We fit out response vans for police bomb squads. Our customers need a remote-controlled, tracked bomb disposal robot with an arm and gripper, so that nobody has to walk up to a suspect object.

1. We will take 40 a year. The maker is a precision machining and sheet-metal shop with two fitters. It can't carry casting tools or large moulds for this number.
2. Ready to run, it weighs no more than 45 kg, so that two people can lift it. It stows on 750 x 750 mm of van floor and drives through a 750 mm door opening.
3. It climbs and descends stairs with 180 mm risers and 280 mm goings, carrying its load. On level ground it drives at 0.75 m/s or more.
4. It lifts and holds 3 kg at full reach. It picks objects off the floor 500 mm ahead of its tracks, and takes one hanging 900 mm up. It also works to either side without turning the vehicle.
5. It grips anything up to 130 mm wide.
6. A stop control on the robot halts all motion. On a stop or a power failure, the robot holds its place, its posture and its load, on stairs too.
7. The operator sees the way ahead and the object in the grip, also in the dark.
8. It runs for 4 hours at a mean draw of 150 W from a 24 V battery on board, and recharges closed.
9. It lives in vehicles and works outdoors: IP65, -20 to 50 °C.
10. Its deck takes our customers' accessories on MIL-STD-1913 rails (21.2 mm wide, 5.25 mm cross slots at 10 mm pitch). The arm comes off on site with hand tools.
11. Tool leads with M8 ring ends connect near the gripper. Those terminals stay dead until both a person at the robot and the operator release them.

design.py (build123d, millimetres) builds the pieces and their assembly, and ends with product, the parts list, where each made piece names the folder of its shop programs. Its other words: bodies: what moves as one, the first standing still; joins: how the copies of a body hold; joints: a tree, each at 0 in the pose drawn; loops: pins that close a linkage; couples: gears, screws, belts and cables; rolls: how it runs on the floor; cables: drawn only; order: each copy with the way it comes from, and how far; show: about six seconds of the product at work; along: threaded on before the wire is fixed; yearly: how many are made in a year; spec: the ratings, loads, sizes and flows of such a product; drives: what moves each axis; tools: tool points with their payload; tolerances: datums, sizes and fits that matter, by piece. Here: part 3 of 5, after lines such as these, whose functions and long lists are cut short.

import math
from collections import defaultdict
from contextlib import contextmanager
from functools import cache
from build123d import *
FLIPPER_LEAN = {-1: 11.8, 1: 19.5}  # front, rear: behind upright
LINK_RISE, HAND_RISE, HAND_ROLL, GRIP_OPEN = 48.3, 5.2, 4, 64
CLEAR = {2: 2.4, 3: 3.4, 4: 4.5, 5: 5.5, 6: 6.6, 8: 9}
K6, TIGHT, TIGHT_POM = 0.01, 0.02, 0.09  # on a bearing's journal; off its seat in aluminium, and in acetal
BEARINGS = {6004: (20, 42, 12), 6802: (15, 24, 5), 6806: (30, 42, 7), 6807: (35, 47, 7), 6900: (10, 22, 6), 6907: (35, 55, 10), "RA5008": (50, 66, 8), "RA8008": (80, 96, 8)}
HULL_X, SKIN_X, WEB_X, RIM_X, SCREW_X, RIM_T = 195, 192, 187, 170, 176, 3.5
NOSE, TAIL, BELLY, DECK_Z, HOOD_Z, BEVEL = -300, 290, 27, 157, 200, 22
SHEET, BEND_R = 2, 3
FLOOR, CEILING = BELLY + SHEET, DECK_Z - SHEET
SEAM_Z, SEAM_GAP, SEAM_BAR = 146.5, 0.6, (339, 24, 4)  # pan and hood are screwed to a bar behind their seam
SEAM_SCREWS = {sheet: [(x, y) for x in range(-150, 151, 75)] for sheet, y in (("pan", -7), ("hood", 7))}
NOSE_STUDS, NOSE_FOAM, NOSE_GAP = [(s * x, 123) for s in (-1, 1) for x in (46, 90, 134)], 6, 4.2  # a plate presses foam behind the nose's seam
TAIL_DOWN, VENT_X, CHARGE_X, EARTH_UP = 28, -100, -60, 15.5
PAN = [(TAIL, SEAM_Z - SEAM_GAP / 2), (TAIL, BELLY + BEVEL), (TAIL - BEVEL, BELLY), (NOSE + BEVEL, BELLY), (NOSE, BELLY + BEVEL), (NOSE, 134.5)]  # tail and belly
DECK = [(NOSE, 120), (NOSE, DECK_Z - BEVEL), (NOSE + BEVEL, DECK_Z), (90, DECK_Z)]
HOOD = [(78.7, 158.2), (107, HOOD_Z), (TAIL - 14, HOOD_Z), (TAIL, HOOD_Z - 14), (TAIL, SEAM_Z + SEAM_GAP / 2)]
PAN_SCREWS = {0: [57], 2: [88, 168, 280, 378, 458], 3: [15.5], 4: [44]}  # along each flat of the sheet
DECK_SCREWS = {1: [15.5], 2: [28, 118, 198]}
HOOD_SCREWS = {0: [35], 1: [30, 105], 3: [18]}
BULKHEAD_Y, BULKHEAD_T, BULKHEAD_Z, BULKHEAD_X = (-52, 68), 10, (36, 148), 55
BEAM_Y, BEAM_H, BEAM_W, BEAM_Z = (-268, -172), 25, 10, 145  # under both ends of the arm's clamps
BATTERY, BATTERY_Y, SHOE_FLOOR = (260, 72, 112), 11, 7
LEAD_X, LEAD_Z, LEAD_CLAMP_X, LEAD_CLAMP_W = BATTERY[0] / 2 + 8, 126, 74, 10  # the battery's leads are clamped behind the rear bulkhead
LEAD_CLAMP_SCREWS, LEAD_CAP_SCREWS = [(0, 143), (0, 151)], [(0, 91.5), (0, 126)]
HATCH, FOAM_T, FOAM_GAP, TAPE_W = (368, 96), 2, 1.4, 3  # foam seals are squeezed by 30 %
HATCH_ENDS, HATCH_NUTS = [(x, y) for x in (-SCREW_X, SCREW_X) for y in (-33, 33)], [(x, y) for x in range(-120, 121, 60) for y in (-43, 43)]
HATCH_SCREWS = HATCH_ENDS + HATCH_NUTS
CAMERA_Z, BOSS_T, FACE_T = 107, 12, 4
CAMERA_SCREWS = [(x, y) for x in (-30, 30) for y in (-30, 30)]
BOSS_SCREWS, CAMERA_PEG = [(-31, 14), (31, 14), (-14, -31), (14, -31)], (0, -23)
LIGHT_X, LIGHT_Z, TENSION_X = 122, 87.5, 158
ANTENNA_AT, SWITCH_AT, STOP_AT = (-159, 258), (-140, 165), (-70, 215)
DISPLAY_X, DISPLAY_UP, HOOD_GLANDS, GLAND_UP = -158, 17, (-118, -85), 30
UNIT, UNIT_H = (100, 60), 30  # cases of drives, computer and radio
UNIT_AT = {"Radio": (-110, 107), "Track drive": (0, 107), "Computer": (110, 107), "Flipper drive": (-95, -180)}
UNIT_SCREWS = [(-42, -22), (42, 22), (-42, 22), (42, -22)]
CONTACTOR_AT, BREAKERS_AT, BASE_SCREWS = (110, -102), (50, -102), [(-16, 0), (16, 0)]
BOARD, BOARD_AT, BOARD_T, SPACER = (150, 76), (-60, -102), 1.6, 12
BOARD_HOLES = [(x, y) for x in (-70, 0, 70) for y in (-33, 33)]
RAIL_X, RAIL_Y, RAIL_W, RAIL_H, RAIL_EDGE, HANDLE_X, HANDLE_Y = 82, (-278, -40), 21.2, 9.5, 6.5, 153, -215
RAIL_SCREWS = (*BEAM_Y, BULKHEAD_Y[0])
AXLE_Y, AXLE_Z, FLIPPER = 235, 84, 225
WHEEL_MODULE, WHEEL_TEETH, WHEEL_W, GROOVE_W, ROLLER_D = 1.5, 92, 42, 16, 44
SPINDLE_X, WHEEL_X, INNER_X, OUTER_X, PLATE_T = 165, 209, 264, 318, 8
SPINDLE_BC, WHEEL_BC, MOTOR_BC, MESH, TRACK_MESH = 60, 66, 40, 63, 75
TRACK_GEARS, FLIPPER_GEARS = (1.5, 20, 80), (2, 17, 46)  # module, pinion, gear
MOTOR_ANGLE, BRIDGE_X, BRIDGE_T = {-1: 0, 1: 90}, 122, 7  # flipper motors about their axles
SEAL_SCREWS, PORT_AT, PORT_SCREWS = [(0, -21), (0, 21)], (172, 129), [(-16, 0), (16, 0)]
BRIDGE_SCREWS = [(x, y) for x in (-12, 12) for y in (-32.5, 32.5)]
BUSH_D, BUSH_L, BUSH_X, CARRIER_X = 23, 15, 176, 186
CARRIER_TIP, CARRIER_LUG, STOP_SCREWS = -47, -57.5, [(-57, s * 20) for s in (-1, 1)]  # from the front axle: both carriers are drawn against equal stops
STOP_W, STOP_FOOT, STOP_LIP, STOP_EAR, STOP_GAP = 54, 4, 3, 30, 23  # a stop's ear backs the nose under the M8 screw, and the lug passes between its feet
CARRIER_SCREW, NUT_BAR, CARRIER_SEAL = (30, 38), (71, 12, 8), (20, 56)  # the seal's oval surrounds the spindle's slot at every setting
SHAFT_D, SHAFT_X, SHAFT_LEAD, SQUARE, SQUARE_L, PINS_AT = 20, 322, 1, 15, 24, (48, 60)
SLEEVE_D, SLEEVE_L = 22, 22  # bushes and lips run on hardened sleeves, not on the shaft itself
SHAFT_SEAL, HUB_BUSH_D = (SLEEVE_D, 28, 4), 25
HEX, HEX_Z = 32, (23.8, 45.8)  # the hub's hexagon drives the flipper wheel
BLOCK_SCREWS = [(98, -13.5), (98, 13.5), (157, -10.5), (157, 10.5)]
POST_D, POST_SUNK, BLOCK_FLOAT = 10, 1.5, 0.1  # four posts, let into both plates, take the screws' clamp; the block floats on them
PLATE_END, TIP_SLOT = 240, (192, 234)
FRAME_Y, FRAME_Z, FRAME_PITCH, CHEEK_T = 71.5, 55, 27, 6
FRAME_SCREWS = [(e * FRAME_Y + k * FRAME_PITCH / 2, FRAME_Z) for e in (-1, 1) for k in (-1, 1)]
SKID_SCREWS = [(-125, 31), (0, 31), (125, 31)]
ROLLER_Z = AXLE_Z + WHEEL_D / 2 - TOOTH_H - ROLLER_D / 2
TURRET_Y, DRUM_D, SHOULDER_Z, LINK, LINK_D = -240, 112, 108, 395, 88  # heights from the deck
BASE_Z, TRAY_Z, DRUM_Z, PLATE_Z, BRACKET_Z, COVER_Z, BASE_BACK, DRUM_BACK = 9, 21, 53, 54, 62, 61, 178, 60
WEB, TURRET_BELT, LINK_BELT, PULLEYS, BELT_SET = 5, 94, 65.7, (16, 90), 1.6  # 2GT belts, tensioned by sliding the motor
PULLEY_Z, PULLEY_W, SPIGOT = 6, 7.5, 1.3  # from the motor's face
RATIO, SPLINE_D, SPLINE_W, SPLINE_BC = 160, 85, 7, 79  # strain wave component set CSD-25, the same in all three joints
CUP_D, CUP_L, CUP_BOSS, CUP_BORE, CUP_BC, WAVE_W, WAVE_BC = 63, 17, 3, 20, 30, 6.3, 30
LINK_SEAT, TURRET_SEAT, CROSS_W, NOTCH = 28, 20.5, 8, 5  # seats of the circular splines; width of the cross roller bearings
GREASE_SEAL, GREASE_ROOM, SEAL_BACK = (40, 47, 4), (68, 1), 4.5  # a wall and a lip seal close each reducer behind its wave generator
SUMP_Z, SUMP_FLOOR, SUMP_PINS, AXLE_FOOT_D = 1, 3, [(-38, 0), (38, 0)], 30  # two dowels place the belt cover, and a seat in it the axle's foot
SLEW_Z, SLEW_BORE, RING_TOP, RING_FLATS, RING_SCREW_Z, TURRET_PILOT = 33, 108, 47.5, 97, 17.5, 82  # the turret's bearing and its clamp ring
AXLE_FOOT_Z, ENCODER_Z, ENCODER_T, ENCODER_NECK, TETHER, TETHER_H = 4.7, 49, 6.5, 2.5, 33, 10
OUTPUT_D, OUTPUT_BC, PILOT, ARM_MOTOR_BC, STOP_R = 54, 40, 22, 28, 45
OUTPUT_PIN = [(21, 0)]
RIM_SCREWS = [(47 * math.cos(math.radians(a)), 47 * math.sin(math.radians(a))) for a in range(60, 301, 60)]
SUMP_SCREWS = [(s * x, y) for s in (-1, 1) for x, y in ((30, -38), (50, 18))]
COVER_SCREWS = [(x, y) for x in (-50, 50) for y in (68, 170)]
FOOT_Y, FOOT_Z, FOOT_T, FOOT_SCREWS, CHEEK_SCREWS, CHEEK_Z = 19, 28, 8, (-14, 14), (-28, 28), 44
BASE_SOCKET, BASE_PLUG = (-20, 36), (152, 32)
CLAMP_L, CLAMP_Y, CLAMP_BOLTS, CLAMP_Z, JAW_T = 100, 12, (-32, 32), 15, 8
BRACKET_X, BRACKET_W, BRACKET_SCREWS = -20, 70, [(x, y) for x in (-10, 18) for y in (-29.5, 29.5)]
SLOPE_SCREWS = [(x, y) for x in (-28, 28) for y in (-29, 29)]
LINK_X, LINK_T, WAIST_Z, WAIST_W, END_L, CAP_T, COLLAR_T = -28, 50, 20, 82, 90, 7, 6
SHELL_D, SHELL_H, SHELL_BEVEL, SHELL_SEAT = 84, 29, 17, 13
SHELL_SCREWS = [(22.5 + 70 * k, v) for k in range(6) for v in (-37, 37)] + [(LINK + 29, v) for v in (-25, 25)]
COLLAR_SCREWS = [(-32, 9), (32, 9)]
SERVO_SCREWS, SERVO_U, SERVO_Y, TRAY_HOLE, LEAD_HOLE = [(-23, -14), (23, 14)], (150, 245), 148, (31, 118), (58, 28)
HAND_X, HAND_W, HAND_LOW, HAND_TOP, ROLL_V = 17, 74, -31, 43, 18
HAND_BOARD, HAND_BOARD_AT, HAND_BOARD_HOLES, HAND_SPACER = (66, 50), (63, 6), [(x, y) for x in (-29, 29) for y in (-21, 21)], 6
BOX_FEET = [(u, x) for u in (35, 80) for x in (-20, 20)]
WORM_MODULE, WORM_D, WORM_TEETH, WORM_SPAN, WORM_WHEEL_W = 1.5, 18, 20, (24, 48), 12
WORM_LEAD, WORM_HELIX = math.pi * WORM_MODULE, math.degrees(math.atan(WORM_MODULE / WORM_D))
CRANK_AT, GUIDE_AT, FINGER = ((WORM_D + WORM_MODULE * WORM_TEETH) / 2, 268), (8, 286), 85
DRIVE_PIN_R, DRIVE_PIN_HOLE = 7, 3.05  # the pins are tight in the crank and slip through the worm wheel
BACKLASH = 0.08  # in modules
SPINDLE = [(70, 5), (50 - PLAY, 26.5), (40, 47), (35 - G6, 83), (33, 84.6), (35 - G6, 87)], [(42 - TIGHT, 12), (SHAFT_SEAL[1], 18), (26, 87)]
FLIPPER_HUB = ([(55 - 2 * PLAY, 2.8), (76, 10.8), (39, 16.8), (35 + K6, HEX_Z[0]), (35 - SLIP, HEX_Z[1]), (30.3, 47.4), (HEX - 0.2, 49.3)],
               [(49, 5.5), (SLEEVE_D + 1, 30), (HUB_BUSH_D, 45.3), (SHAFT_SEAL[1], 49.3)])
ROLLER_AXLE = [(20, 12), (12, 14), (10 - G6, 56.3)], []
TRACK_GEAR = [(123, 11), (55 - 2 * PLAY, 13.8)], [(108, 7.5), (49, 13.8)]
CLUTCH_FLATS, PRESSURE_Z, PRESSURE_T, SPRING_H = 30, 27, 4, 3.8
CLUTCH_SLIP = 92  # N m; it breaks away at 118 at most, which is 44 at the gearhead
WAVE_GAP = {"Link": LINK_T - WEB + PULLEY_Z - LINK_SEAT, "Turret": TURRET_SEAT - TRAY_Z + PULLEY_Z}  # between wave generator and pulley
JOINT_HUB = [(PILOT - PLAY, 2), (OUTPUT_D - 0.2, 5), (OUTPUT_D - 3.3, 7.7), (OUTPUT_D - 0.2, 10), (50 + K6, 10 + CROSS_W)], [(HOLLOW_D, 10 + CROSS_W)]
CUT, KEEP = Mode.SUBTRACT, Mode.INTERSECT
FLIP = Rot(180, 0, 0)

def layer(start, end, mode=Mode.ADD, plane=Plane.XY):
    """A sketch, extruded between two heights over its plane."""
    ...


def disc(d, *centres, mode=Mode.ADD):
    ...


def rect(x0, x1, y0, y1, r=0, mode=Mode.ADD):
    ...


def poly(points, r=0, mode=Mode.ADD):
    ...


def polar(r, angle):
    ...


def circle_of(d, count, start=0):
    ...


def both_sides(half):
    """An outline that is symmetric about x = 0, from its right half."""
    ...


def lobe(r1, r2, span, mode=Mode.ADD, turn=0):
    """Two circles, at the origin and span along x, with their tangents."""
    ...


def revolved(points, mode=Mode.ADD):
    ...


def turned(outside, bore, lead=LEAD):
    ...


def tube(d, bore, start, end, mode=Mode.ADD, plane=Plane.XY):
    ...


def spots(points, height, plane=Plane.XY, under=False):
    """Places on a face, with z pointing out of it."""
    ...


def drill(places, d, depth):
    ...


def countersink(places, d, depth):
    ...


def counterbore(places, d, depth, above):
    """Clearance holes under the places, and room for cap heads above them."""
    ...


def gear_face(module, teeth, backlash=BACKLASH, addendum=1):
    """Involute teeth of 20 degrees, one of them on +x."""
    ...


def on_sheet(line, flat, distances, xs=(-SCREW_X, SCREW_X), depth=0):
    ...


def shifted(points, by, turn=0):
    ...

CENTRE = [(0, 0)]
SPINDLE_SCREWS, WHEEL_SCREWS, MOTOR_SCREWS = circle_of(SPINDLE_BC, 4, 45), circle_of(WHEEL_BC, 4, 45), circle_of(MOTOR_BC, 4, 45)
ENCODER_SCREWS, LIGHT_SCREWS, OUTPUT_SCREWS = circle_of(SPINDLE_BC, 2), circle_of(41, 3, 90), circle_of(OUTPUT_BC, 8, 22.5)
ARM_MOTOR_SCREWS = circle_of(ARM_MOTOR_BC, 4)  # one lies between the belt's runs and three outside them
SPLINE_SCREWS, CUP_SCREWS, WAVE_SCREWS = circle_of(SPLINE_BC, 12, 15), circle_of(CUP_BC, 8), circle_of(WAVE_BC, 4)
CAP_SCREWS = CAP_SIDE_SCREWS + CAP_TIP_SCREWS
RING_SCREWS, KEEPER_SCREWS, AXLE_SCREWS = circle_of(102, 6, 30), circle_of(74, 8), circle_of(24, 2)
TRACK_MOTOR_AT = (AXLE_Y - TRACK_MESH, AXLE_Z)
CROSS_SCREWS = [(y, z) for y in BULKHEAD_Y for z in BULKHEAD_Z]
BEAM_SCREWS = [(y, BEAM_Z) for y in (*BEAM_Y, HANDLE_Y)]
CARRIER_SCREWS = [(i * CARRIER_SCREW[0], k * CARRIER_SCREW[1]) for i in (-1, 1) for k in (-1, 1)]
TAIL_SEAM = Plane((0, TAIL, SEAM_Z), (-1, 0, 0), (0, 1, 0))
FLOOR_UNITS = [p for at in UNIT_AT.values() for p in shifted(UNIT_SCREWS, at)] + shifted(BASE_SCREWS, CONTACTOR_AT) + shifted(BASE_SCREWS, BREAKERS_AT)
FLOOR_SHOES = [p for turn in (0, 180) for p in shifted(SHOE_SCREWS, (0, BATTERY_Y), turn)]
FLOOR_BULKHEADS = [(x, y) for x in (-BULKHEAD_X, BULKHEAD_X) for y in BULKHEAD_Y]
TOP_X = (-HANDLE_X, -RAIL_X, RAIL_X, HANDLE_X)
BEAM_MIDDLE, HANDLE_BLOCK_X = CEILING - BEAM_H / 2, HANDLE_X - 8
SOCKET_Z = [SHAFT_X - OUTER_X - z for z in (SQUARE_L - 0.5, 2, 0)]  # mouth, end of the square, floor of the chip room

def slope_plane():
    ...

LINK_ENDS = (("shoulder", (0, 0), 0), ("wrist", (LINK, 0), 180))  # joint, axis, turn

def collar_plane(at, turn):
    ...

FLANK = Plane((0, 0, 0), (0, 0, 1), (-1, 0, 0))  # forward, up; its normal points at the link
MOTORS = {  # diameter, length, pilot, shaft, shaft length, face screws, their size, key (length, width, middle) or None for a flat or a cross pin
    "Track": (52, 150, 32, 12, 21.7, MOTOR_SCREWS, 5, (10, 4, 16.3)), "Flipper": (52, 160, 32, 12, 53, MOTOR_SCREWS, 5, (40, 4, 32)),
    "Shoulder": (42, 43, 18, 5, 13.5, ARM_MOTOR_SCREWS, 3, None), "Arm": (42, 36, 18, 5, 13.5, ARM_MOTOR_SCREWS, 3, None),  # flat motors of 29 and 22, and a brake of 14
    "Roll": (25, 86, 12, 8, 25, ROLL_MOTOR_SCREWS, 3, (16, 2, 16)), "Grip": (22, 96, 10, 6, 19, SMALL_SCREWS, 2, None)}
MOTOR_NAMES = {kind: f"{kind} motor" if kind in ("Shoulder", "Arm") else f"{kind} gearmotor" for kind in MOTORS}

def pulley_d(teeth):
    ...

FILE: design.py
def make_large_pulley():
    with BuildPart() as p:
        tube(pulley_d(PULLEYS[1]), 21, 0, PULLEY_W)
        tube(24 - K6, 0, 0, WAVE_W, CUT)  # 6802
        countersink(spots(WAVE_SCREWS, PULLEY_W), 3, PULLEY_W)
    return p.part


def make_belt(span):
    small, large = (pulley_d(teeth) / 2 for teeth in PULLEYS)
    with BuildPart() as p:
        with layer(0.75, 6.75):
            lobe(large + 1.2, small + 1.2, span)
            lobe(large, small, span, CUT)
    return p.part


def make_encoder():
    with BuildPart() as p:
        tube(48, 28.1, 0, 12)
        with layer(0, 3):
            SlotCenterToCenter(SPINDLE_BC, 9)
            disc(28.1, mode=CUT)
            disc(CLEAR[3], *ENCODER_SCREWS, mode=CUT)
    return p.part


def make_joint_encoder():
    with BuildPart() as p:
        tube(38, 0, 0, ENCODER_T)
        tube(23, 0, -1, 0)
        with layer(0, 1):
            lobe(8, 3.2, TETHER)
            disc(CLEAR[3], (TETHER, 0), mode=CUT)
        tube(18.1, 0, -1, ENCODER_T, CUT)
    return p.part


def make_worm_wheel():
    """Throated: toward both faces the teeth rise and thicken, and wrap round the worm."""
    half, r = WORM_WHEEL_W / 2, WORM_D / 2
    twist = math.degrees(2 * half * math.tan(math.radians(WORM_HELIX)) / (WORM_MODULE * WORM_TEETH))
    wrap = 0.55  # modules of tooth thickness
    with BuildPart() as p:
        loft([Pos(0, 0, (1 + s) * half) * Rot(0, 0, s * twist) * gear_face(WORM_MODULE, WORM_TEETH, 2 * BACKLASH - wrap * abs(s), 1.25) for s in (-1, 0, 1)])
        with Locations((0, 0, half)):
            Torus(CRANK_AT[0], r - WORM_MODULE, rotation=(0, 0, 180 / WORM_TEETH), mode=CUT)
        drill(spots(CENTRE, WORM_WHEEL_W), 5, WORM_WHEEL_W)
        # The pins stand a quarter pitch off a tooth: turned over, the same wheel meets the worm's other side.
        drill(spots(circle_of(2 * DRIVE_PIN_R, 2, 90 / WORM_TEETH), WORM_WHEEL_W), DRIVE_PIN_HOLE, WORM_WHEEL_W)
    return p.part


def make_safety_unit():
    (back, _), *_, (front, half) = BOX_FEET
    with BuildPart() as p:
        with layer(0, 2):
            for u in (back, front):
                rect(u - 4, u + 4, -half - 2.8, half + 2.8, 2)
            disc(CLEAR[3], *BOX_FEET, mode=CUT)
        with layer(0, 21):
            rect(back - 3, front + 3, -14, 14, 2)
    return p.part


def make_key_switch():
    with BuildPart() as p:
        revolved([(0, -18), (4.5, -18), (4.5, -14), (6, -14), (6, 0), (8, 0), (8, 2), (6.5, 3.5), (0, 3.5)])
        with layer(1, 3.5, CUT):
            Rectangle(1.6, 7)
    return p.part


def make_unit(height=UNIT_H):
    """A cased drive, computer or radio: fins, and a row of keyed sockets on top."""
    with BuildPart() as p:
        with layer(0, height):
            RectangleRounded(*UNIT, 3)
        with layer(height - 4, height, CUT), Locations((0, 10)), GridLocations(8, 0, 11, 1):
            Rectangle(4, 42)
        with layer(height, height + 8), Locations((0, -21)), GridLocations(22, 0, 4, 1):
            Rectangle(17, 10)
        drill(spots(UNIT_SCREWS, 0, under=True), 3, 9)
    return p.part


def make_contactor():
    with BuildPart() as p:
        with layer(0, 36):
            RectangleRounded(46, 44, 5)
        with layer(36, 44):
            disc(10, (-12, 0), (12, 0))
        drill(spots(BASE_SCREWS, 0, under=True), 3, 9)
    return p.part


def make_breakers():
    with BuildPart() as p:
        with layer(0, 22):
            RectangleRounded(44, 34, 3)
        with layer(22, 28), GridLocations(14, 20, 3, 2):
            Rectangle(8, 6)
        drill(spots(BASE_SCREWS, 0, under=True), 3, 9)
    return p.part


def make_servo_drive():
    with BuildPart() as p:
        with layer(0, 3):
            RectangleRounded(54, 36, 3)
            disc(CLEAR[3], *SERVO_SCREWS, mode=CUT)
        with layer(3, 14):
            Rectangle(37, 34)
        with layer(14, 20), GridLocations(24, 16, 2, 2):
            Rectangle(9, 12)
    return p.part


def make_battery():
    with BuildPart() as p:
        with layer(0, BATTERY[2]):
            RectangleRounded(*BATTERY[:2], 6)
        with layer(70, 102):
            rect(0, BATTERY[0] / 2 + 15, -30, -12)
        for s in (-1, 1):  # lifting loops
            with layer(s * 98, s * 118, plane=Plane.YZ):
                poly(both_sides([(32, BATTERY[2]), (22, BATTERY[2] + 8)]))
                poly(both_sides([(29, BATTERY[2]), (21, BATTERY[2] + 6.5)]), mode=CUT)
    return p.part


def make_battery_plug():
    """Its loop stands under the hatch. Drawn back by 10, the plug is free and the pack lifts past it, so the leads need no slack."""
    with BuildPart() as p:
        with layer(-6.5, 6.5, plane=Plane.YZ):
            rect(-12, 12, 72, 102, 2)
        with layer(-2, 2, plane=Plane.YZ):
            rect(-12, 12, 98, 117, 5)
            rect(-9, 9, 102, 114, 3, CUT)
    return p.part


def make_eye(d, flange, flange_t, length, front):
    """A flanged camera or lamp with a domed lens."""
    r = d / 2
    with BuildPart() as p:
        revolved([(0, -length), (r, -length), (r, 0), (flange / 2, 0), (flange / 2, flange_t), (r, flange_t), (r, front), (0.8 * r, front),
                  (0.5 * r, front - 1.8), (0.4 * r, front - 0.8), (0.2 * r, front - 0.2), (0, front)])
    return p.part


def make_nose_camera():
    """Its lens stands in a ring of infrared lamps."""
    with BuildPart() as p:
        revolved([(0, -40), (19, -40), (19, 0), (26.9, 0), (26.9, 3), (19, 3), (19, 5.5), (18, 5.5), (18, 2), (8, 2), (8, 5.5), (6, 5.5), (5, 4), (0, 5)])
        with layer(2, 5):
            disc(4.5, *circle_of(27, 12))
        with layer(-2, 0):
            disc(2.45, CAMERA_PEG)
    return p.part


def make_pointer():
    with BuildPart() as p:
        revolved([(0, 8), (11, 8), (11, 40), (13.5, 44), (13.5, 60), (11, 60), (11, 57), (0, 57)])
        drill(spots(circle_of(11, 3, 90), 57), 7, 2)
        with layer(-15, -12, plane=Plane.YZ):
            rect(-7, 7, -20, 30, 3)
            disc(CLEAR[3], (0, 0), (0, -14), mode=CUT)
        with layer(-12, -8, plane=Plane.YZ):
            rect(-6, 6, 10, 28)
    return p.part


def make_post():
    ribs = [(r, z + dz) for z in (7, 10, 13) for r, dz in ((7, 0), (6.4, 0.5), (7, 1))]
    with BuildPart() as p:
        revolved([(0, -8), (4, -8), (4, 0), (7, 0), (7, 3), (5, 3), (5, 5), (7, 5), *ribs, (7, 16), (5.5, 16.5), (5.5, 19.5), (5, 20), (0, 20)])
    return p.part


def make_main_switch():
    ribs = [(r, z + dz) for z in (4, 9, 14) for r, dz in ((24, 0), (23.2, 0.6), (24, 1.2))]
    with BuildPart() as p:
        revolved([(0, -14), (11, -14), (11, 0), (24, 0), *ribs, (24, 19), (23, 20), (20.5, 20), (20, 19), (0, 19)])
    return p.part


def make_stop_button():
    with BuildPart() as p:
        revolved([(0, -14), (11, -14), (11, 0), (20, 0), (20, 24), (18.5, 26), (0, 26.5)])
    return p.part


def make_contact_block(width):
    with BuildPart() as p:
        tube(30, 0, 0, 6)
        with layer(6, 32):
            RectangleRounded(width, width, 3)
        tube(22, 0, 0, 13, CUT)
    return p.part


def make_display():
    with BuildPart() as p:
        with layer(0, 3):
            RectangleRounded(48, 28, 2)
        with layer(2.4, 3, CUT):
            Rectangle(34, 20)
        tube(12, 0, -11, 0)
    return p.part


def make_vent():
    with BuildPart() as p:
        revolved([(0, -10), (6, -10), (6, 0), (8.5, 0), (8.5, 4), (7, 6), (0, 6)])
    return p.part


def make_charging_socket():
    with BuildPart() as p:
        revolved([(0, -12), (6, -12), (6, 0), (9, 0), (9, 3), (7, 3), (7, 4), (8, 4), (8, 14), (7, 15), (0, 15)])
    return p.part


def make_elbow_plug():
    with BuildPart() as p:
        tube(12, 0, -7, 0)
        tube(15, 0, 0, 20)
        tube(12, 0, 0, 13, plane=Plane((0, 0, 13), z_dir=(0, 1, 0)))
    return p.part


def make_straight_plug():
    with BuildPart() as p:
        tube(12, 0, -7, 22)
        tube(15, 0, 0, 13)
    return p.part


def make_antenna_base():
    coil = Wire([Edge.make_helix(8, 36, 20.5, (0, 0, 30.5), angle=-4.5)])
    with BuildPart() as p:
        revolved([(0, -13), (6, -13), (6, 0), (23, 0), (23, 5), (17, 6), (17, 9), (19.5, 10), (19.5, 26), (21, 27), (21, 30), (18.5, 30),
                  (16, 68), (19, 68), (17, 72), (17, 82), (15.5, 83), (15.5, 102), (14.5, 103), (0, 103)])
        with BuildSketch(Plane(coil @ 0, z_dir=coil % 0)) as wire:
            disc(6)
        sweep(wire.sketch, coil, is_frenet=True)
    return p.part


def make_rod(d, length):
    with BuildPart() as p:
        turned([(d, length)], [])
    return p.part


def make_antenna_ferrule():
    with BuildPart() as p:
        turned([(18, 11), (16.5, 12), (18, 32)], [])
    return p.part


def make_rail():  # MIL-STD-1913
    half = RAIL_W / 2
    with BuildPart() as p:
        with layer(-RAIL_Y[0], -RAIL_Y[1], plane=Plane.XZ):
            poly(both_sides([(13, 0), (13, 1.5), (7.8, 1.5), (7.8, RAIL_EDGE - 3.1), (half, RAIL_EDGE - 0.3), (half, RAIL_EDGE + 0.3), (7.9, RAIL_H)]))
        with layer(RAIL_H - 3, RAIL_H, CUT), Locations((0, sum(RAIL_Y) / 2)), GridLocations(0, 10, 1, 23):
            Rectangle(RAIL_W, 5.25)
        counterbore(spots([(0, y) for y in RAIL_SCREWS], 3), 5, 3, RAIL_H - 3)
    return p.part


GRIP_Z, GRIP_FROM = 35, 40  # the handle's tube


def make_handle_end():
    with BuildPart() as p:
        with layer(-13, 13, plane=Plane.YZ):
            poly([(-14, 0), (2, 47), (56, 47), (56, 23), (22, 23), (16, 0)])
            fillet(vertices().sort_by_distance((2, 47))[0], 32)
            fillet(vertices().sort_by_distance((22, 23))[0], 12)
        fillet([e for e in edges() if abs(e.center().X) > 12.9 and e.center().Z > 0.1 and e.center().Y < 55.9], 7)
        drill(spots([(0, GRIP_Z)], -56, Plane.XZ, True), 20, 56 - GRIP_FROM)
        counterbore(spots(CENTRE, 7), 5, 7, 45)
    return p.part


def make_bottle():
    ribs = [(r, z + dz) for z in range(-105, -35, 14) for r, dz in ((32, 0), (30, 2.5), (32, 5))]
    with BuildPart() as p:
        revolved([(0, -120), (25, -124), (30, -121), (32, -114), *ribs, (32.2, -20), (32.2, 13), (33.5, 13), (33, 19), (30, 27), (24, 37), (18, 44), (18, 58), (19, 60), (17, 69), (6, 75), (2.5, 78), (2.5, 124), (0, 124)])
    return p.part


# ================================================================ where each copy goes, and when
PLACES, BODIES, JOINS, STEPS, SCREWS = defaultdict(list), defaultdict(list, hull=[]), [], [[]], {}
JOINTS, COUPLES, DRIVES, LOOPS, WHEELS = [], [], [], [], []
SIDES, ENDS = {1: "left", -1: "right"}, {1: "rear", -1: "front"}
STANDARDS = {"Cap": "ISO4762", "Button": "ISO7380", "Flat": "ISO10642", "Set": "ISO4026"}
UP, DOWN = (0, 0, 1), (0, 0, -1)


def point(place, *xyz):
    return [round(v, 4) for v in (place * Pos(*(xyz or (0, 0, 0)))).position]


def heading(place, way=UP):
    return [round(v, 6) for v in (place * Pos(*way)).position - place.position]


def add_copy(piece, place, body):
    PLACES[piece].append(place)
    name = f"{piece}-{len(PLACES[piece])}"
    BODIES[body].append(name)
    return name


def step(names, way, travel):
    STEPS[-1].append({"put": names, "from": list(way), "travel": travel} if STEPS[-1] else {"put": names})


def put(piece, places, body="hull", way=UP, travel=70, **joined):
    """One step of assembly. way is in the piece's own frame; press=, glue= ... name the copy it is joined to."""
    places = places if isinstance(places, list) else [places]
    names = [add_copy(piece, place, body) for place in places]
    step(names, heading(places[0], way), travel)
    JOINS.extend([name, other, how] for how, other in joined.items() for name in names)
    return names[0]


def put_unit(parts, way=UP, travel=70):
    """The parts of one bought unit, as (piece, place, body)."""
    names = [add_copy(*part) for part in parts]
    step(names, heading(parts[0][1], way), travel)
    return names


def screw(kind, d, length, places, body="hull", beyond=1, strong=False):
    name = f"{kind} screw M{d}x{length}{' class 12.9' * strong}, thread lock"
    SCREWS[name] = f"{STANDARDS[kind]} M{d}x{length}"
    parallel = defaultdict(list)
    for place in places:
        parallel[tuple(round(v, 3) + 0.0 for v in heading(place))].append(place)
    for some in parallel.values():
        put(name, some, body, travel=length + beyond)


def bearing(number, place, inner_body, outer_body, way=UP, shaft=None, housing=None, travel=30):
    inner, outer = put_unit([(f"Bearing {number} inner", place, inner_body), (f"Bearing {number} outer", place, outer_body)], way, travel)
    JOINS.extend([ring, mate, "press"] for ring, mate in ((inner, shaft), (outer, housing)) if mate)
    return inner


@contextmanager
def group(name, way=None, travel=None, path=None):
    STEPS.append([])
    yield
    steps = STEPS.pop()
    STEPS[-1].append({"group": name, "steps": steps})
    if path:
        STEPS[-1].append({"put": ["@" + name], "path": path})
    else:
        step(["@" + name], way, travel)


def hinge(name, on, place, span=None, way=UP):
    JOINTS.append({"name": name, "type": "hinge", "on": on, "moves": name, "at": point(place), "axis": heading(place, way), **({"range": span} if span else {})})


def couple(follows, drive, between, **how):
    COUPLES.append({"follows": follows, "drive": drive, "between": between, **how})


def drive(joint, by, rated, peak, speed, brake=True):
    DRIVES.append({"joint": joint, "by": by, "rated": rated, "peak": peak, "speed": speed, "brake": brake})


def gearmotor(kind, place, case_body, shaft_body, turn=0, travel=70):
    return put_unit([(MOTOR_NAMES[kind], place, case_body), (f"{MOTOR_NAMES[kind]} shaft", place * Rot(0, 0, turn), shaft_body)], DOWN, travel)


def pinion(kind, place, height, body, shaft):
    d, (length, width, middle) = MOTORS[kind][3], MOTORS[kind][7]
    put(f"Key {width}x{length}", spots([(0, middle)], d / 2 - 0.6 * width, Plane(place * Plane.YZ.location)), body, travel=width + 1)
    return put(f"{kind} pinion", place * Pos(0, 0, height), body, travel=length + 4, glue=shaft)


def on(place, points, height, under=False):
    return spots(points, height, Plane(place), under)


def across(side, x, y=0, z=0, angle=0):
    """A frame x from the middle, with z outward and x at an angle from rearward toward up."""
    return Plane((side * x, y, z), (0, *polar(1, angle)), (side, 0, 0)).location


def flank(side, points, x):
    return [across(side, x, y, z) for y, z in points]


def axle(side, end, x, angle=0):
    return across(side, x, end * AXLE_Y, AXLE_Z, angle)


def wheel_name(side, end):
    return f"{SIDES[side]} track" if end > 0 else f"{SIDES[side]} front wheel"


def flippers(end):
    return f"{ENDS[end]} flippers"


WHEEL_PHASE = 180 / WHEEL_TEETH
PINION_PHASE = (180 - WHEEL_PHASE * TRACK_GEARS[2]) / TRACK_GEARS[1]
KEPT = {}  # copies that a later step names


def fit_pan():
    pan = put("Pan", Pos())
    for name, at in UNIT_AT.items():
        put(name, Pos(*at, FLOOR))
    put("Contactor", Pos(*CONTACTOR_AT, FLOOR))
    put("Breakers", Pos(*BREAKERS_AT, FLOOR))
    put("Battery shoe", [Pos(0, BATTERY_Y, FLOOR) * Rot(0, 0, turn) for turn in (0, 180)])
    screw("Flat", 3, 8, spots(FLOOR_UNITS, BELLY, under=True))
    screw("Flat", 3, 8, spots(FLOOR_SHOES, BELLY, under=True))
    holes = shifted(BOARD_HOLES, BOARD_AT)
    put("Board spacer", spots(holes, FLOOR))
    screw("Flat", 3, 8, spots(holes, BELLY, under=True))
    put("Power board", Pos(*BOARD_AT, FLOOR + SPACER))
    screw("Button", 3, 6, spots(holes, FLOOR + SPACER + BOARD_T))
    eye, = spots([(0, CAMERA_Z)], -NOSE, Plane.XZ)
    put("Clinch nut M4", on(eye, BOSS_SCREWS, -SHEET, True), travel=10, press=pan)
    for light in spots([(s * LIGHT_X, LIGHT_Z) for s in SIDES], -NOSE, Plane.XZ):
        put("Clinch nut M3", on(light, LIGHT_SCREWS, -SHEET, True), travel=10, press=pan)
        put("Lamp", light)
        put("Light plate", light)
        screw("Button", 3, 8, on(light, LIGHT_SCREWS, FACE_T))
    put("Clinch stud M3", spots(NOSE_STUDS, -NOSE, Plane.XZ, True), way=DOWN, travel=20, press=pan)
    for name, at in zip(("Vent", "Charging socket"), on_sheet(PAN, 0, [TAIL_DOWN], [VENT_X, CHARGE_X])):
        put(name, at)
        put("Panel nut M12", on(at, CENTRE, -SHEET, True), travel=15)
    earth, = on_sheet(PAN, 3, [EARTH_UP], [0])  # bonds the cables' screens to the hull
    screw("Flat", 3, 8, [earth])
    put("Lock nut M3", on(earth, CENTRE, -SHEET, True), travel=10)
    return eye


def fit_nose_camera(eye):
    put("Camera boss", eye)
    screw("Cap", 4, 16, on(eye, BOSS_SCREWS, BOSS_T - 4.5))
    put("Nose camera", eye * Pos(0, 0, BOSS_T - 3))
    with group("camera front", heading(eye), 40):
        plate = put("Camera plate", eye * Pos(0, 0, BOSS_T))
        bezel = put("Camera bezel", eye * Pos(0, 0, BOSS_T), glue=plate)
        put("Camera window", eye * Pos(0, 0, BOSS_T + 3), glue=bezel)
    screw("Button", 4, 10, on(eye, CAMERA_SCREWS, BOSS_T + FACE_T))


def fit_flipper_motor(e, holder):
    (y, z), = shifted([(MESH, 0)], (e * AXLE_Y, AXLE_Z), MOTOR_ANGLE[e])
    bridge, body = across(1, BRIDGE_X, y, z, MOTOR_ANGLE[e]), f"{ENDS[e]} flipper motor"
    put("Shaft bush", bridge * Pos(0, 0, BUSH_X - BRIDGE_X), way=DOWN, press=holder)
    with group(body, (-1, 0, 0), 80):
        put("Motor bridge", bridge)
        motor = gearmotor("Flipper", bridge, "hull", body)
        screw("Button", 5, 16, on(bridge, MOTOR_SCREWS, BRIDGE_T))
        KEPT["flipper pinion", e] = pinion("Flipper", bridge, 11, body, motor[1])
    screw("Flat", 5, 16, on(bridge, BRIDGE_SCREWS, (HULL_X if e > 0 else SKIN_X) - BRIDGE_X))
    hinge(body, "hull", bridge)
    drive(flippers(e), motor, 78, CLUTCH_SLIP, 28)  # motor and gears would give 115: the clutch sets the peak


def fit_side_plate(s):
    plate = put(f"{SIDES[s].title()} side plate", Pos())
    put("Sealing tape", Pos(s * (RIM_X + TAPE_W / 2), 0, 0), way=(-s, 0, 0), travel=10, glue=plate)
    front = axle(s, -1, RIM_X)
    put("Axle stop", front, way=DOWN, travel=20)
    screw("Button", 4, 10, on(front, STOP_SCREWS, -STOP_FOOT, True))
    with group(f"{SIDES[s]} axle carrier", (-s, 0, 0), 40):
        carrier = put(f"{SIDES[s].title()} axle carrier", front)
        if s > 0:
            fit_flipper_motor(-1, carrier)
        put("Carrier seal", axle(s, -1, SKIN_X - 0.5), travel=10)
    put("Nut bar", on(front, circle_of(2 * CARRIER_SCREW[1], 2, 90), CARRIER_X - RIM_X - NUT_BAR[2] / 2), way=DOWN, travel=30)
    put("Sealing washer M6", on(front, CARRIER_SCREWS, HULL_X - RIM_X))
    screw("Button", 6, 20, on(front, CARRIER_SCREWS, HULL_X - RIM_X + 1.6))
    if s > 0:
        fit_flipper_motor(1, plate)
    for e in ENDS:
        at = axle(s, e, SPINDLE_X)
        spindle = put("Spindle", at, way=DOWN, travel=100)
        screw("Cap", 5, 16, on(at, SPINDLE_SCREWS, 0, True))
        put("Shaft seal 22", at * Pos(0, 0, SPINDLE[1][1][1] - SHAFT_SEAL[2]), way=DOWN, press=spindle)
        KEPT["shaft bearing", s, e] = bearing(6004, at, flippers(e), "hull", DOWN, housing=spindle)
        if s < 0:
            KEPT["encoder", e] = put_unit([("Flipper encoder", at * FLIP, "hull"), ("Flipper encoder rotor", at * FLIP * Pos(0, 0, 0.5), flippers(e))])[1]
            screw("Button", 3, 6, on(at * FLIP, ENCODER_SCREWS, 3))
    face, body = across(s, WEB_X, *TRACK_MOTOR_AT), f"{SIDES[s]} track motor"
    motor = gearmotor("Track", face, "hull", body, s * PINION_PHASE)
    screw("Flat", 5, 16, on(face, MOTOR_SCREWS, HULL_X - WEB_X))
    put("Shaft seal 12", face * Pos(0, 0, 3), press=plate)
    put("Motor plate", face * Pos(0, 0, HULL_X - WEB_X))
    screw("Button", 3, 8, on(face, SEAL_SCREWS, HULL_X - WEB_X + 2))
    put("Roller axle", across(s, HULL_X, 0, ROLLER_Z))
    screw("Button", 6, 16, [across(s, WEB_X, 0, ROLLER_Z) * FLIP])
    port = across(s, HULL_X, *PORT_AT)
    put("Port cover", port)
    screw("Button", 3, 6, on(port, PORT_SCREWS, 2))
    KEPT["track pinion", s] = pinion("Track", face * Rot(0, 0, s * PINION_PHASE), 11.3, body, motor[1])
    hinge(body, "hull", face, way=(0, 0, s))
    drive(wheel_name(s, 1), motor, 20, 45, 690)


def fit_flipper_shaft(e):
    body, angle = flippers(e), 90 - FLIPPER_LEAN[e]
    at = axle(1, e, SPINDLE_X, angle) * FLIP
    with group(f"{ENDS[e]} clutch", path=[[-8, 0, 0], [0, *polar(-8, MOTOR_ANGLE[e])], [0, *polar(130, MOTOR_ANGLE[e] - 90 * e)]]):
        hub = put("Clutch hub", at, body)
        put("Clutch lining", at * Pos(0, 0, 11), body)
        gear = put("Flipper gear", axle(1, e, SPINDLE_X - 13, MOTOR_ANGLE[e]) * FLIP, body)
        put("Clutch lining", at * Pos(0, 0, 25), body)
        put("Pressure plate", at * Pos(0, 0, PRESSURE_Z), body)
        put("Disc spring", at * Pos(0, 0, PRESSURE_Z + PRESSURE_T), body)
        put("Clutch nut", at * Pos(0, 0, PRESSURE_Z + PRESSURE_T + SPRING_H), body)
    shaft = KEPT["flipper shaft", e] = put("Flipper shaft", axle(1, e, -SHAFT_X, angle), body, travel=2 * SHAFT_X)
    put("Dowel 6x32", on(at * Plane.YZ.location, [(0, z) for z in PINS_AT], -16), body, DOWN, press=hub)
    for s in SIDES:
        put("Shaft sleeve", axle(s, e, SPINDLE_X + BEARINGS[6004][2]), body, travel=SHAFT_X - SPINDLE_X, glue=shaft)
    JOINS.append([KEPT["encoder", e], shaft, "clamp"])
    JOINS.extend([KEPT["shaft bearing", s, e], shaft, "glue"] for s in SIDES)
    hinge(body, "hull", axle(1, e, 0), [-180, 180])
    couple(f"{ENDS[e]} flipper motor", body, [KEPT["flipper pinion", e], gear], ratio=-FLIPPER_GEARS[2] / FLIPPER_GEARS[1])


def fit_frame():
    with group("frame", UP, 220):
        fit_side_plate(1)
        put("Bulkhead", [Pos(0, y, 0) for y in BULKHEAD_Y], way=(-1, 0, 0))
        screw("Button", 5, 35, flank(1, CROSS_SCREWS, HULL_X))
        clamp = Pos(LEAD_CLAMP_X, 0, 0)
        put("Lead clamp", clamp)
        screw("Button", 3, 20, on(clamp * Plane.XZ.location, LEAD_CLAMP_SCREWS, BULKHEAD_T / 2 - BULKHEAD_Y[1]))
        with group("right side", (-1, 0, 0), 200):
            fit_side_plate(-1)
        screw("Button", 5, 35, flank(-1, CROSS_SCREWS, HULL_X))
        for e in ENDS:
            fit_flipper_shaft(e)
        put("Deck beam", [Pos(0, y, BEAM_MIDDLE) for y in BEAM_Y])
        put("Handle block", [Pos(0, HANDLE_Y, BEAM_MIDDLE) * Rot(0, 0, turn) for turn in (0, 180)])
        screw("Button", 5, 35, [at for s in SIDES for at in flank(s, BEAM_SCREWS, HULL_X)])
    screw("Flat", 3, 8, [at for flat, along in PAN_SCREWS.items() for at in on_sheet(PAN, flat, along)] + spots(FLOOR_BULKHEADS, BELLY, under=True))
    put("Lead clamp cap", clamp)
    screw("Button", 3, 16, on(clamp, LEAD_CAP_SCREWS, LEAD_Z + 8))
    tensioners = spots([(s * TENSION_X, AXLE_Z) for s in SIDES], -NOSE, Plane.XZ)
    put("Sealing washer M8", tensioners)
    screw("Button", 8, 20, [at * Pos(0, 0, 1.6) for at in tensioners])


def fit_roller(place, name, carrier, shaft=None):
    bearing_at = [place, place * Pos(0, 0, WHEEL_W - 6)]
    roller = put("Roller", place, name)
    for at, way in zip(bearing_at, (DOWN, UP)):
        bearing(6900, at, carrier, name, way, shaft, roller)
    return roller


def fit_track_frame(s):
    def slab(x, thickness, y=0, z=0):
        return across(1, min(s * x, s * (x + thickness)), y, z)

    out, name = (0, 0, s), f"{SIDES[s]} return roller"
    with group(name, (s, 0, 0), 70):
        KEPT["return roller", s] = fit_roller(across(s, WHEEL_X, 0, ROLLER_Z), name, "hull")
    end = across(s, HULL_X + ROLLER_AXLE[0][-1][1], 0, ROLLER_Z)
    put("Washer M6", end)
    screw("Button", 6, 12, [end * Pos(0, 0, 1.6)])
    hinge(name, "hull", end, way=out)
    with group(f"{SIDES[s]} skid", (s, 0, 0), 70):
        put("Frame cheek", slab(WHEEL_X, CHEEK_T))
        put("Skid rail", slab(WHEEL_X, WHEEL_W), way=out)
        put("Frame block", [slab(WHEEL_X + CHEEK_T, WHEEL_W - 2 * CHEEK_T, e * FRAME_Y, FRAME_Z) for e in ENDS], way=out)
        put("Frame cheek", slab(WHEEL_X + WHEEL_W - CHEEK_T, CHEEK_T), way=out)
        screw("Cap", 4, 50, flank(s, SKID_SCREWS, WHEEL_X + WHEEL_W))
        put("Lock nut M4", [at * FLIP for at in flank(s, SKID_SCREWS, WHEEL_X)], travel=12)
        put("Frame spacer", [slab(HULL_X, WHEEL_X - HULL_X, e * FRAME_Y, FRAME_Z) for e in ENDS], way=(0, 0, -s))
    screw("Button", 6, 65, flank(s, FRAME_SCREWS, WHEEL_X + WHEEL_W))


def fit_track(name, place, body):
    """An endless track is walked on over the rims, with its sliding axle set back."""
    belt = add_copy(name, place, body)
    STEPS[-1].append({"put": [belt], "in_place": "wound"})
    return belt


def fit_main_track(s):
    wheels = {}
    for e in ENDS:
        at, body = axle(s, e, WHEEL_X, WHEEL_PHASE), wheel_name(s, e)
        with group(f"{SIDES[s]} {ENDS[e]} main wheel", (s, 0, 0), 80):
            wheels[e] = put("Main wheel", at, body)
            bearing(6907, at * Pos(0, 0, 3), "hull", body, DOWN, housing=wheels[e])
            put("Wheel spacer", at * Pos(0, 0, 13))
            bearing(6907, at * Pos(0, 0, 29), "hull", body, UP, housing=wheels[e])
            if e > 0:
                gear = put("Track gear", at * Pos(0, 0, -11), body, DOWN)
                screw("Flat", 5, 12, on(at, WHEEL_SCREWS, TRACK_GEAR[1][0][1] - 11, True), body)
                couple(f"{SIDES[s]} track motor", body, [KEPT["track pinion", s], gear], ratio=-TRACK_GEARS[2] / TRACK_GEARS[1])
        put("Circlip 35", at * Pos(0, 0, 39.05), travel=15)
        hinge(body, "hull", at, way=(0, 0, s))
    belt = fit_track("Main track", axle(s, -1, WHEEL_X + WHEEL_W / 2), "hull")
    couple(wheel_name(s, -1), wheel_name(s, 1), [wheels[-1], wheels[1]], belt=belt)
    couple(f"{SIDES[s]} return roller", wheel_name(s, 1), [KEPT["return roller", s], wheels[1]], belt=belt)
    WHEELS.extend([wheel_name(s, e), wheels[e]] for e in ENDS)

def fit_flipper(s, e):
    wheel, arm, name, out = wheel_name(s, e), flippers(e), f"{SIDES[s]} {ENDS[e]} tip wheel", (s, 0, 0)
    at = axle(s, e, WHEEL_X + WHEEL_W - 2.8, WHEEL_PHASE)
    inner, outer = (axle(s, e, x, 90 - FLIPPER_LEAN[e]) for x in (INNER_X, OUTER_X))
    with group(f"{SIDES[s]} {ENDS[e]} hub", out, 90):
        hub = put("Flipper hub", at, wheel)
        put("Hub bush", at * Pos(0, 0, FLIPPER_HUB[1][1][1]), wheel, press=hub)  # the room behind it is packed with grease
        put("Shaft seal 22", at * Pos(0, 0, FLIPPER_HUB[1][2][1]), wheel, press=hub)
    screw("Flat", 5, 16, on(at, WHEEL_SCREWS, 10.8), wheel)
    put("Shaft sleeve", outer * Pos(0, 0, SOCKET_Z[0] - SLEEVE_L), arm, glue=KEPT["flipper shaft", e])
    with group(f"{SIDES[s]} {ENDS[e]} inner plate", out, 80):
        plate = put("Inner flipper plate", inner, arm)
        bearing(6807, inner * Pos(0, 0, 1), wheel, arm, shaft=hub, housing=plate)
    big = put("Flipper wheel", axle(s, e, INNER_X + PLATE_T, WHEEL_PHASE), wheel)
    put("Circlip 32", at * Pos(0, 0, HEX_Z[1] + 0.05), wheel, travel=25)
    put("Flipper post", on(inner, BLOCK_SCREWS, PLATE_T - POST_SUNK), arm)
    put("Flipper block", inner * Pos(0, 0, PLATE_T + BLOCK_FLOAT), arm)
    tip = inner * Pos(FLIPPER, 0, 0)
    with group(name, out, 70):
        small = fit_roller(tip * Pos(0, 0, 10), name, arm, put("Tip axle", tip, arm))
    belt = fit_track("Flipper track", inner * Pos(0, 0, 10 + WHEEL_W / 2), arm)
    put("Outer flipper plate", outer, arm, glue=KEPT["flipper shaft", e])
    screw("Flat", 5, 16, on(outer, CENTRE, PLATE_T), arm)
    screw("Cap", 4, 55, on(outer, BLOCK_SCREWS, 3.5), arm)
    screw("Cap", 4, 20, [on(p * Plane.YZ.location, [(0, PLATE_T / 2)], PLATE_END)[0] for p in (inner, outer)], arm, strong=True)
    hinge(name, arm, tip, way=(0, 0, s))
    couple(name, wheel, [small, big], belt=belt)


def fit_covers():
    inside = -NOSE - SHEET
    put("Nose seal", spots(CENTRE, inside - NOSE_FOAM, Plane.XZ), way=DOWN, travel=14)
    put("Nose seal plate", spots(CENTRE, inside - NOSE_GAP - SHEET, Plane.XZ), way=DOWN, travel=14)
    put("Lock nut M3", spots(NOSE_STUDS, inside - NOSE_GAP - SHEET, Plane.XZ, True), travel=10)
    with group("seam bar", UP, 40):
        put("Seam bar", spots(CENTRE, -SHEET - FOAM_GAP - SEAM_BAR[2] / 2, TAIL_SEAM))
        put("Seam gasket", spots(CENTRE, -SHEET - FOAM_T, TAIL_SEAM))
    screw("Flat", 3, 8, spots(SEAM_SCREWS["pan"], 0, TAIL_SEAM))
    with group("deck", UP, 70):
        deck = put("Deck", Pos())
        put("Clinch nut M3", spots(shifted(HATCH_NUTS, (0, BATTERY_Y)), CEILING, under=True), travel=10, press=deck)
        put("Seam seal", Pos(0, HOOD[0][0] + 5.8, DECK_Z), glue=deck)
    screw("Flat", 3, 8, [at for flat, along in DECK_SCREWS.items() for at in on_sheet(DECK, flat, along)])
    screw("Button", 5, 12, spots([(x, BULKHEAD_Y[1]) for x in TOP_X], DECK_Z))
    with group("hood", UP, 90):
        put("Hood", Pos())
        for name, at in (("Main switch", SWITCH_AT), ("Stop button", STOP_AT)):
            put(name, Pos(*at, HOOD_Z))
            put(f"{name} contacts", spots([at], HOOD_Z - SHEET, under=True))
        mast = Pos(*ANTENNA_AT, HOOD_Z)
        put_unit([(f"Antenna {part}", mast * Pos(0, 0, z), "hull") for part, z in (("base", 0), ("ferrule", 103), ("rod", 135), ("cap", 356))])
        display, glands = on_sheet(HOOD, 0, [DISPLAY_UP], [DISPLAY_X]), on_sheet(HOOD, 0, [GLAND_UP], HOOD_GLANDS)
        put("Display", display)
        put("Gland M12", glands)
        for some in ([mast], display + glands):
            put("Panel nut M12", [at * Pos(0, 0, -SHEET) * FLIP for at in some], travel=15)
    screw("Flat", 3, 8, [at for flat, along in HOOD_SCREWS.items() for at in on_sheet(HOOD, flat, along)] + spots(SEAM_SCREWS["hood"], 0, TAIL_SEAM))
    for s in SIDES:
        put("Deck rail", Pos(s * RAIL_X, 0, DECK_Z))
        screw("Cap", 5, 16, spots([(s * RAIL_X, y) for y in RAIL_SCREWS], DECK_Z + 3))


def fit_handles():
    for s in SIDES:
        feet = [Pos(s * HANDLE_X, HANDLE_Y, DECK_Z), Pos(s * HANDLE_X, BULKHEAD_Y[0], DECK_Z) * Rot(0, 0, 180)]
        put_unit([("Handle end", at, "hull") for at in feet] + [("Handle tube", feet[0] * Pos(0, GRIP_FROM, GRIP_Z) * Rot(-90, 0, 0), "hull")])
        screw("Cap", 5, 20, [at * Pos(0, 0, 7) for at in feet])


def fit_battery():
    pack = Pos(0, BATTERY_Y, FLOOR + SHOE_FLOOR)
    put_unit([("Battery", pack, "hull"), ("Battery plug", pack * Pos(LEAD_X, 0, 0), "hull")], travel=140)
    at = Pos(0, BATTERY_Y, DECK_Z)
    put("Hatch gasket", at)
    at *= Pos(0, 0, FOAM_GAP)
    with group("hatch", UP, 40):
        hatch = put("Hatch", at)
        put("Battery pad", at * FLIP, glue=hatch)
    screw("Button", 3, 10, on(at, HATCH_SCREWS, 2))


def fit_flexspline(place, body, length):
    """place is the circular spline's seat, with z toward the output."""
    cup = put("Flexspline", place, body, DOWN)
    screw("Cap", 5, length, on(place, CUP_SCREWS, CUP_L - CUP_BOSS, True), body, strong=True)
    return cup


def fit_belt_drive(joint, name, kind, place, span, carrier, axle_body):
    """Behind a reducer: the wave generator's second bearing and pulley, the motor at span along x, and the belt."""
    wave, rotor, pulley_at = f"{joint} wave generator", f"{joint} motor", place * FLIP * Pos(0, 0, WAVE_GAP[name])
    motor_at = pulley_at * Pos(span, 0, -PULLEY_Z)
    motor = gearmotor(kind, motor_at, carrier, rotor)
    with group(f"{joint} pulley", heading(pulley_at), 50):
        large = put("Large pulley", pulley_at, wave)
        bearing(6802, pulley_at * Pos(0, 0, SPIGOT), axle_body, wave, DOWN, housing=large)
        hub = put(f"{name} pulley hub", place * FLIP * Pos(0, 0, -SPIGOT), wave, DOWN)
        put("Seal race", place * FLIP, wave, DOWN, glue=hub)
    screw("Flat", 3, {"Link": 35, "Turret": 16}[name], on(pulley_at, WAVE_SCREWS, PULLEY_W), wave)
    with group(f"{joint} belt", heading(motor_at), 30):  # the belt is laid between the flanges, and goes on with the small pulley
        loop = put(f"{name} belt", pulley_at, carrier)
        small = add_copy("Small pulley", motor_at * Pos(0, 0, PULLEY_Z), rotor)
        STEPS[-1].append({"put": [small], "path": [heading(motor_at, (-span, 0, 0)), heading(motor_at, (0, 0, 20))]})
    screw("Button", 3, 8, on(motor_at, ARM_MOTOR_SCREWS, WEB - 2), carrier)  # tightened while a spring balance draws the motor along its slots with 35 N
    JOINS.append([small, motor[1], "glue"])
    hinge(wave, carrier, place)
    hinge(rotor, carrier, motor_at, way=DOWN)
    couple(rotor, wave, [small, large], belt=loop)
    return motor


def fit_wave_generator(joint, place, axle_body, driven, ratio, shaft=None):
    wave = f"{joint} wave generator"
    with group(wave, heading(place, DOWN), 60):
        generator = put("Wave generator", place, wave)
        inner = bearing(6802, place * Pos(0, 0, SPIGOT), axle_body, wave, shaft=shaft, housing=generator)
    couple(wave, joint, [generator, driven], ratio=ratio, unit=True)
    return inner


def fit_joint_encoder(place, body, axle_body, shaft):
    rotor = put_unit([("Joint encoder", place, body), ("Joint encoder rotor", place * Pos(0, 0, -ENCODER_NECK), axle_body)], travel=20)[1]
    JOINS.append([rotor, shaft, "clamp"])
    screw("Button", 3, 6, on(place, [(TETHER, 0)], 1), body)


TURRET = Pos(0, TURRET_Y, DECK_Z)
SHOULDER = Plane((LINK_X, TURRET_Y, DECK_Z + SHOULDER_Z), (0, *polar(1, 180 - LINK_RISE)), (-1, 0, 0)).location
HAND = Plane((HAND_X, *point(SHOULDER, LINK, 0, 0)[1:]), (1, 0, 0), (0, *polar(1, 180 - HAND_RISE))).location
NECK = HAND * Pos(0, ROLL_V, 0)
ROLL = NECK * Rot(0, 0, -HAND_ROLL)
GRIPPER = ROLL * Rot(90, 0, 0)
SHOULDER_FACE = TURRET * spots([(0, SHOULDER_Z)], BRACKET_X, Plane.YZ, True)[0]
WRIST_FACE = HAND * FLANK.offset(HAND_W / 2).location


def fit_turret():
    for s in SIDES:
        clamp = Pos(s * RAIL_X, TURRET_Y + FOOT_Y + CLAMP_Y, DECK_Z)
        put("Rail clamp", clamp)
        strips = [clamp * Plane((k * (RAIL_W / 2 - 2), 0, 0), (0, k, 0), (k, 0, 0)).location for k in (s, -s)]
        for at in strips:
            put("Clamp strip", at, travel=15)
        bolts = [(x, CLAMP_Z) for x in CLAMP_BOLTS]
        screw("Cap", 5, 40, on(strips[0], bolts, JAW_T))
        put("Lock nut M5", on(strips[1], bolts, JAW_T), travel=12)
    with group("turret base", UP, 80):
        base = put("Turret base", TURRET)
        gear, slew = TURRET * Pos(0, 0, TURRET_SEAT) * Rot(0, 0, 90), TURRET * Pos(0, 0, SLEW_Z)
        put("Dowel 4x12", on(TURRET, SUMP_PINS, BASE_Z - 4), way=DOWN, press=base)
        put("Shaft seal 40", gear * Pos(0, 0, -SEAL_BACK), press=base)
        put("Circular spline", gear)
        screw("Cap", 3, 14, on(gear, SPLINE_SCREWS, SPLINE_W), strong=True)
        with group("turret disc", UP, 70):
            plate = put("Turret disc", slew, "turret")
            put("Stop pin", TURRET * Pos(0, -STOP_R, PLATE_Z - 10), "turret", press=plate)
            put("O-ring 104", slew * Pos(0, 0, 17.55), "turret")
            put("Turret clamp ring", slew * Pos(0, 0, CROSS_W), way=DOWN)
            bearing("RA8008", slew, "turret", "hull", DOWN, plate)
            put("Turret keeper", slew * FLIP, "turret")
            screw("Flat", 3, 8, on(slew * FLIP, KEEPER_SCREWS, 2), "turret")
            put("Axle bush", gear * Pos(0, 0, 10), "turret", DOWN, press=plate)  # centres the flexspline too
            cup = fit_flexspline(gear, "turret", 12)
            inner = fit_wave_generator("turret", gear, "hull", cup, -RATIO)
        screw("Cap", 3, 30, on(TURRET, RING_SCREWS, RING_SCREW_Z, True), strong=True)
        motor = fit_belt_drive("turret", "Turret", "Arm", gear, TURRET_BELT, "hull", "hull")
        shaft = put("Turret axle", TURRET * Pos(0, 0, AXLE_FOOT_Z), way=DOWN, glue=inner)
        fit_joint_encoder(TURRET * Pos(0, 0, ENCODER_Z) * Rot(0, 0, 90), "turret", "hull", shaft)
        servo = TURRET * Pos(0, SERVO_Y, TRAY_Z)
        put("Cable bush 14", on(TURRET, [TRAY_HOLE], TRAY_Z), travel=10, press=base)
        put("Servo drive", servo)
        screw("Button", 3, 8, on(servo, SERVO_SCREWS, 3))
        cover = put("Motor cover", TURRET)
        put("Arm rest", TURRET * Pos(0, (DRUM_BACK + BASE_BACK) / 2, COVER_Z), glue=cover)
        put("Straight plug", on(TURRET * Plane.XZ.location, [BASE_SOCKET], -BASE_BACK, True))
        put("Elbow plug", TURRET * Plane((-DRUM_D / 2, *BASE_PLUG), (0, -1, 0), (-1, 0, 0)).location)
        put("Belt cover", TURRET, way=DOWN)
        screw("Cap", 3, 10, on(TURRET, SUMP_SCREWS, 5, True))
        screw("Cap", 3, 25, on(TURRET, COVER_SCREWS, 5, True))
        screw("Flat", 3, 6, on(TURRET, AXLE_SCREWS, SUMP_Z, True))
        brackets = [TURRET * Pos(0, FOOT_Y, 0) * Rot(0, 0, turn) for turn in (0, 180)]
        for at in brackets:
            put("Base bracket", at, way=(1, 0, 0))
            screw("Flat", 5, 12, on(at * Plane.YZ.location, [(y, CHEEK_Z) for y in CHEEK_SCREWS], DRUM_D / 2 + 5))
    screw("Cap", 5, 16, [p for at in brackets for p in on(at, [(RAIL_X, y) for y in FOOT_SCREWS], FOOT_Z + FOOT_T)])
    with group("shoulder bracket", UP, 40):
        put("Shoulder bracket", TURRET * Pos(0, 0, BRACKET_Z), "turret")
        put("Turret plate", TURRET * Pos(0, 0, PLATE_Z), "turret", DOWN)
        screw("Flat", 5, 16, on(TURRET, BRACKET_SCREWS, PLATE_Z + 2.5, True), "turret")
    screw("Cap", 4, 10, on(TURRET, RIM_SCREWS, PLATE_Z + 4), "turret", strong=True)
    hinge("turret", "hull", slew, [-150, 150])
    drive("turret", motor, 30, 55, 30)


def fit_link():
    body, ends = "shoulder", (("Shoulder", "turret", SHOULDER_FACE, (75, 110, 15)), ("Arm", "wrist", WRIST_FACE, (25, 55, 25)))
    hinge("shoulder", "turret", SHOULDER, [-2 - LINK_RISE, 178 - LINK_RISE])
    hinge("wrist", "shoulder", WRIST_FACE, [LINK_RISE - HAND_RISE - 135, LINK_RISE - HAND_RISE + 135])
    with group("link", (-1, 0, 0), 30):
        link = put("Link body", SHOULDER, body)
        for (joint, at, turn), (kind, mate, face, rating) in zip(LINK_ENDS, ends):
            end = SHOULDER * Pos(*at) * Rot(0, 0, turn)
            gear = end * Pos(0, 0, LINK_SEAT) * FLIP
            put("Shaft seal 40", gear * Pos(0, 0, -SEAL_BACK), body, press=link)
            with group(f"{joint} reducer", (1, 0, 0), 80):
                hub = put("Joint hub", face * Pos(0, 0, -2), mate)
                shaft = put("Joint axle", face * Pos(0, 0, 2), mate, press=hub)
                put("Dowel 4x12", on(face, OUTPUT_PIN, -6), mate, DOWN, press=hub)
                put("O-ring 50", face * Pos(0, 0, 4.35), mate, DOWN)
                bearing("RA5008", end, mate, body, shaft=hub, travel=80)
                put("Bearing carrier", end, body)
                put("Clamp disc", face * Pos(0, 0, JOINT_HUB[0][-1][1] - 2), mate)
                cup = fit_flexspline(face * Pos(0, 0, BRACKET_X - LINK_X + LINK_SEAT) * FLIP, mate, 16)
                ring = put("Circular spline", gear, body, DOWN)
                fit_wave_generator(joint, gear, mate, *((ring, -RATIO) if joint == body else (cup, RATIO)), shaft)
            screw("Cap", 3, 30, on(end, SPLINE_SCREWS, NOTCH, True), body, strong=True)
            drive(joint, fit_belt_drive(joint, "Link", kind, gear, LINK_BELT, body, mate), *rating)
            put("Cable bush 9", on(end, [LEAD_HOLE], LINK_T), body, travel=10, press=link)
            put("Encoder spacer", end * Pos(TETHER, 0, LINK_T), body)
            fit_joint_encoder(end * Pos(0, 0, LINK_T + TETHER_H), body, mate, shaft)
            put("Link cap", end * FLIP, body)
            screw("Cap", 3, 10, on(end * FLIP, CAP_SCREWS, 3.5), body)
            collar = SHOULDER * collar_plane(at, turn).location
            put("Link collar", collar, body, travel=20)
            screw("Button", 3, 12, on(collar, COLLAR_SCREWS, COLLAR_T), body)
        servos = on(SHOULDER, [(u, 0) for u in SERVO_U], WAIST_Z + 6)
        put("Servo drive", servos, body)
        screw("Button", 3, 6, [p for at in servos for p in on(at, SERVO_SCREWS, 3)], body)
    screw("Cap", 5, 16, on(SHOULDER_FACE, OUTPUT_SCREWS, -5, True), "turret", 50, strong=True)
    lid = TURRET * Pos(0, 0, BRACKET_Z) * slope_plane().location
    put("Bracket gasket", lid, "turret")
    put("Bracket lid", lid * Pos(0, 0, FOAM_GAP), "turret")
    screw("Button", 3, 8, on(lid, SLOPE_SCREWS, FOAM_GAP + SHEET), "turret")
    put("Link cover", SHOULDER * Pos(0, 0, LINK_T), body)
    screw("Cap", 3, 20, on(SHOULDER, SHELL_SCREWS, LINK_T + SHELL_SEAT), body)


HAND_CARD = HAND * spots([HAND_BOARD_AT], HAND_W / 2 - 9 - HAND_SPACER, FLANK, True)[0]
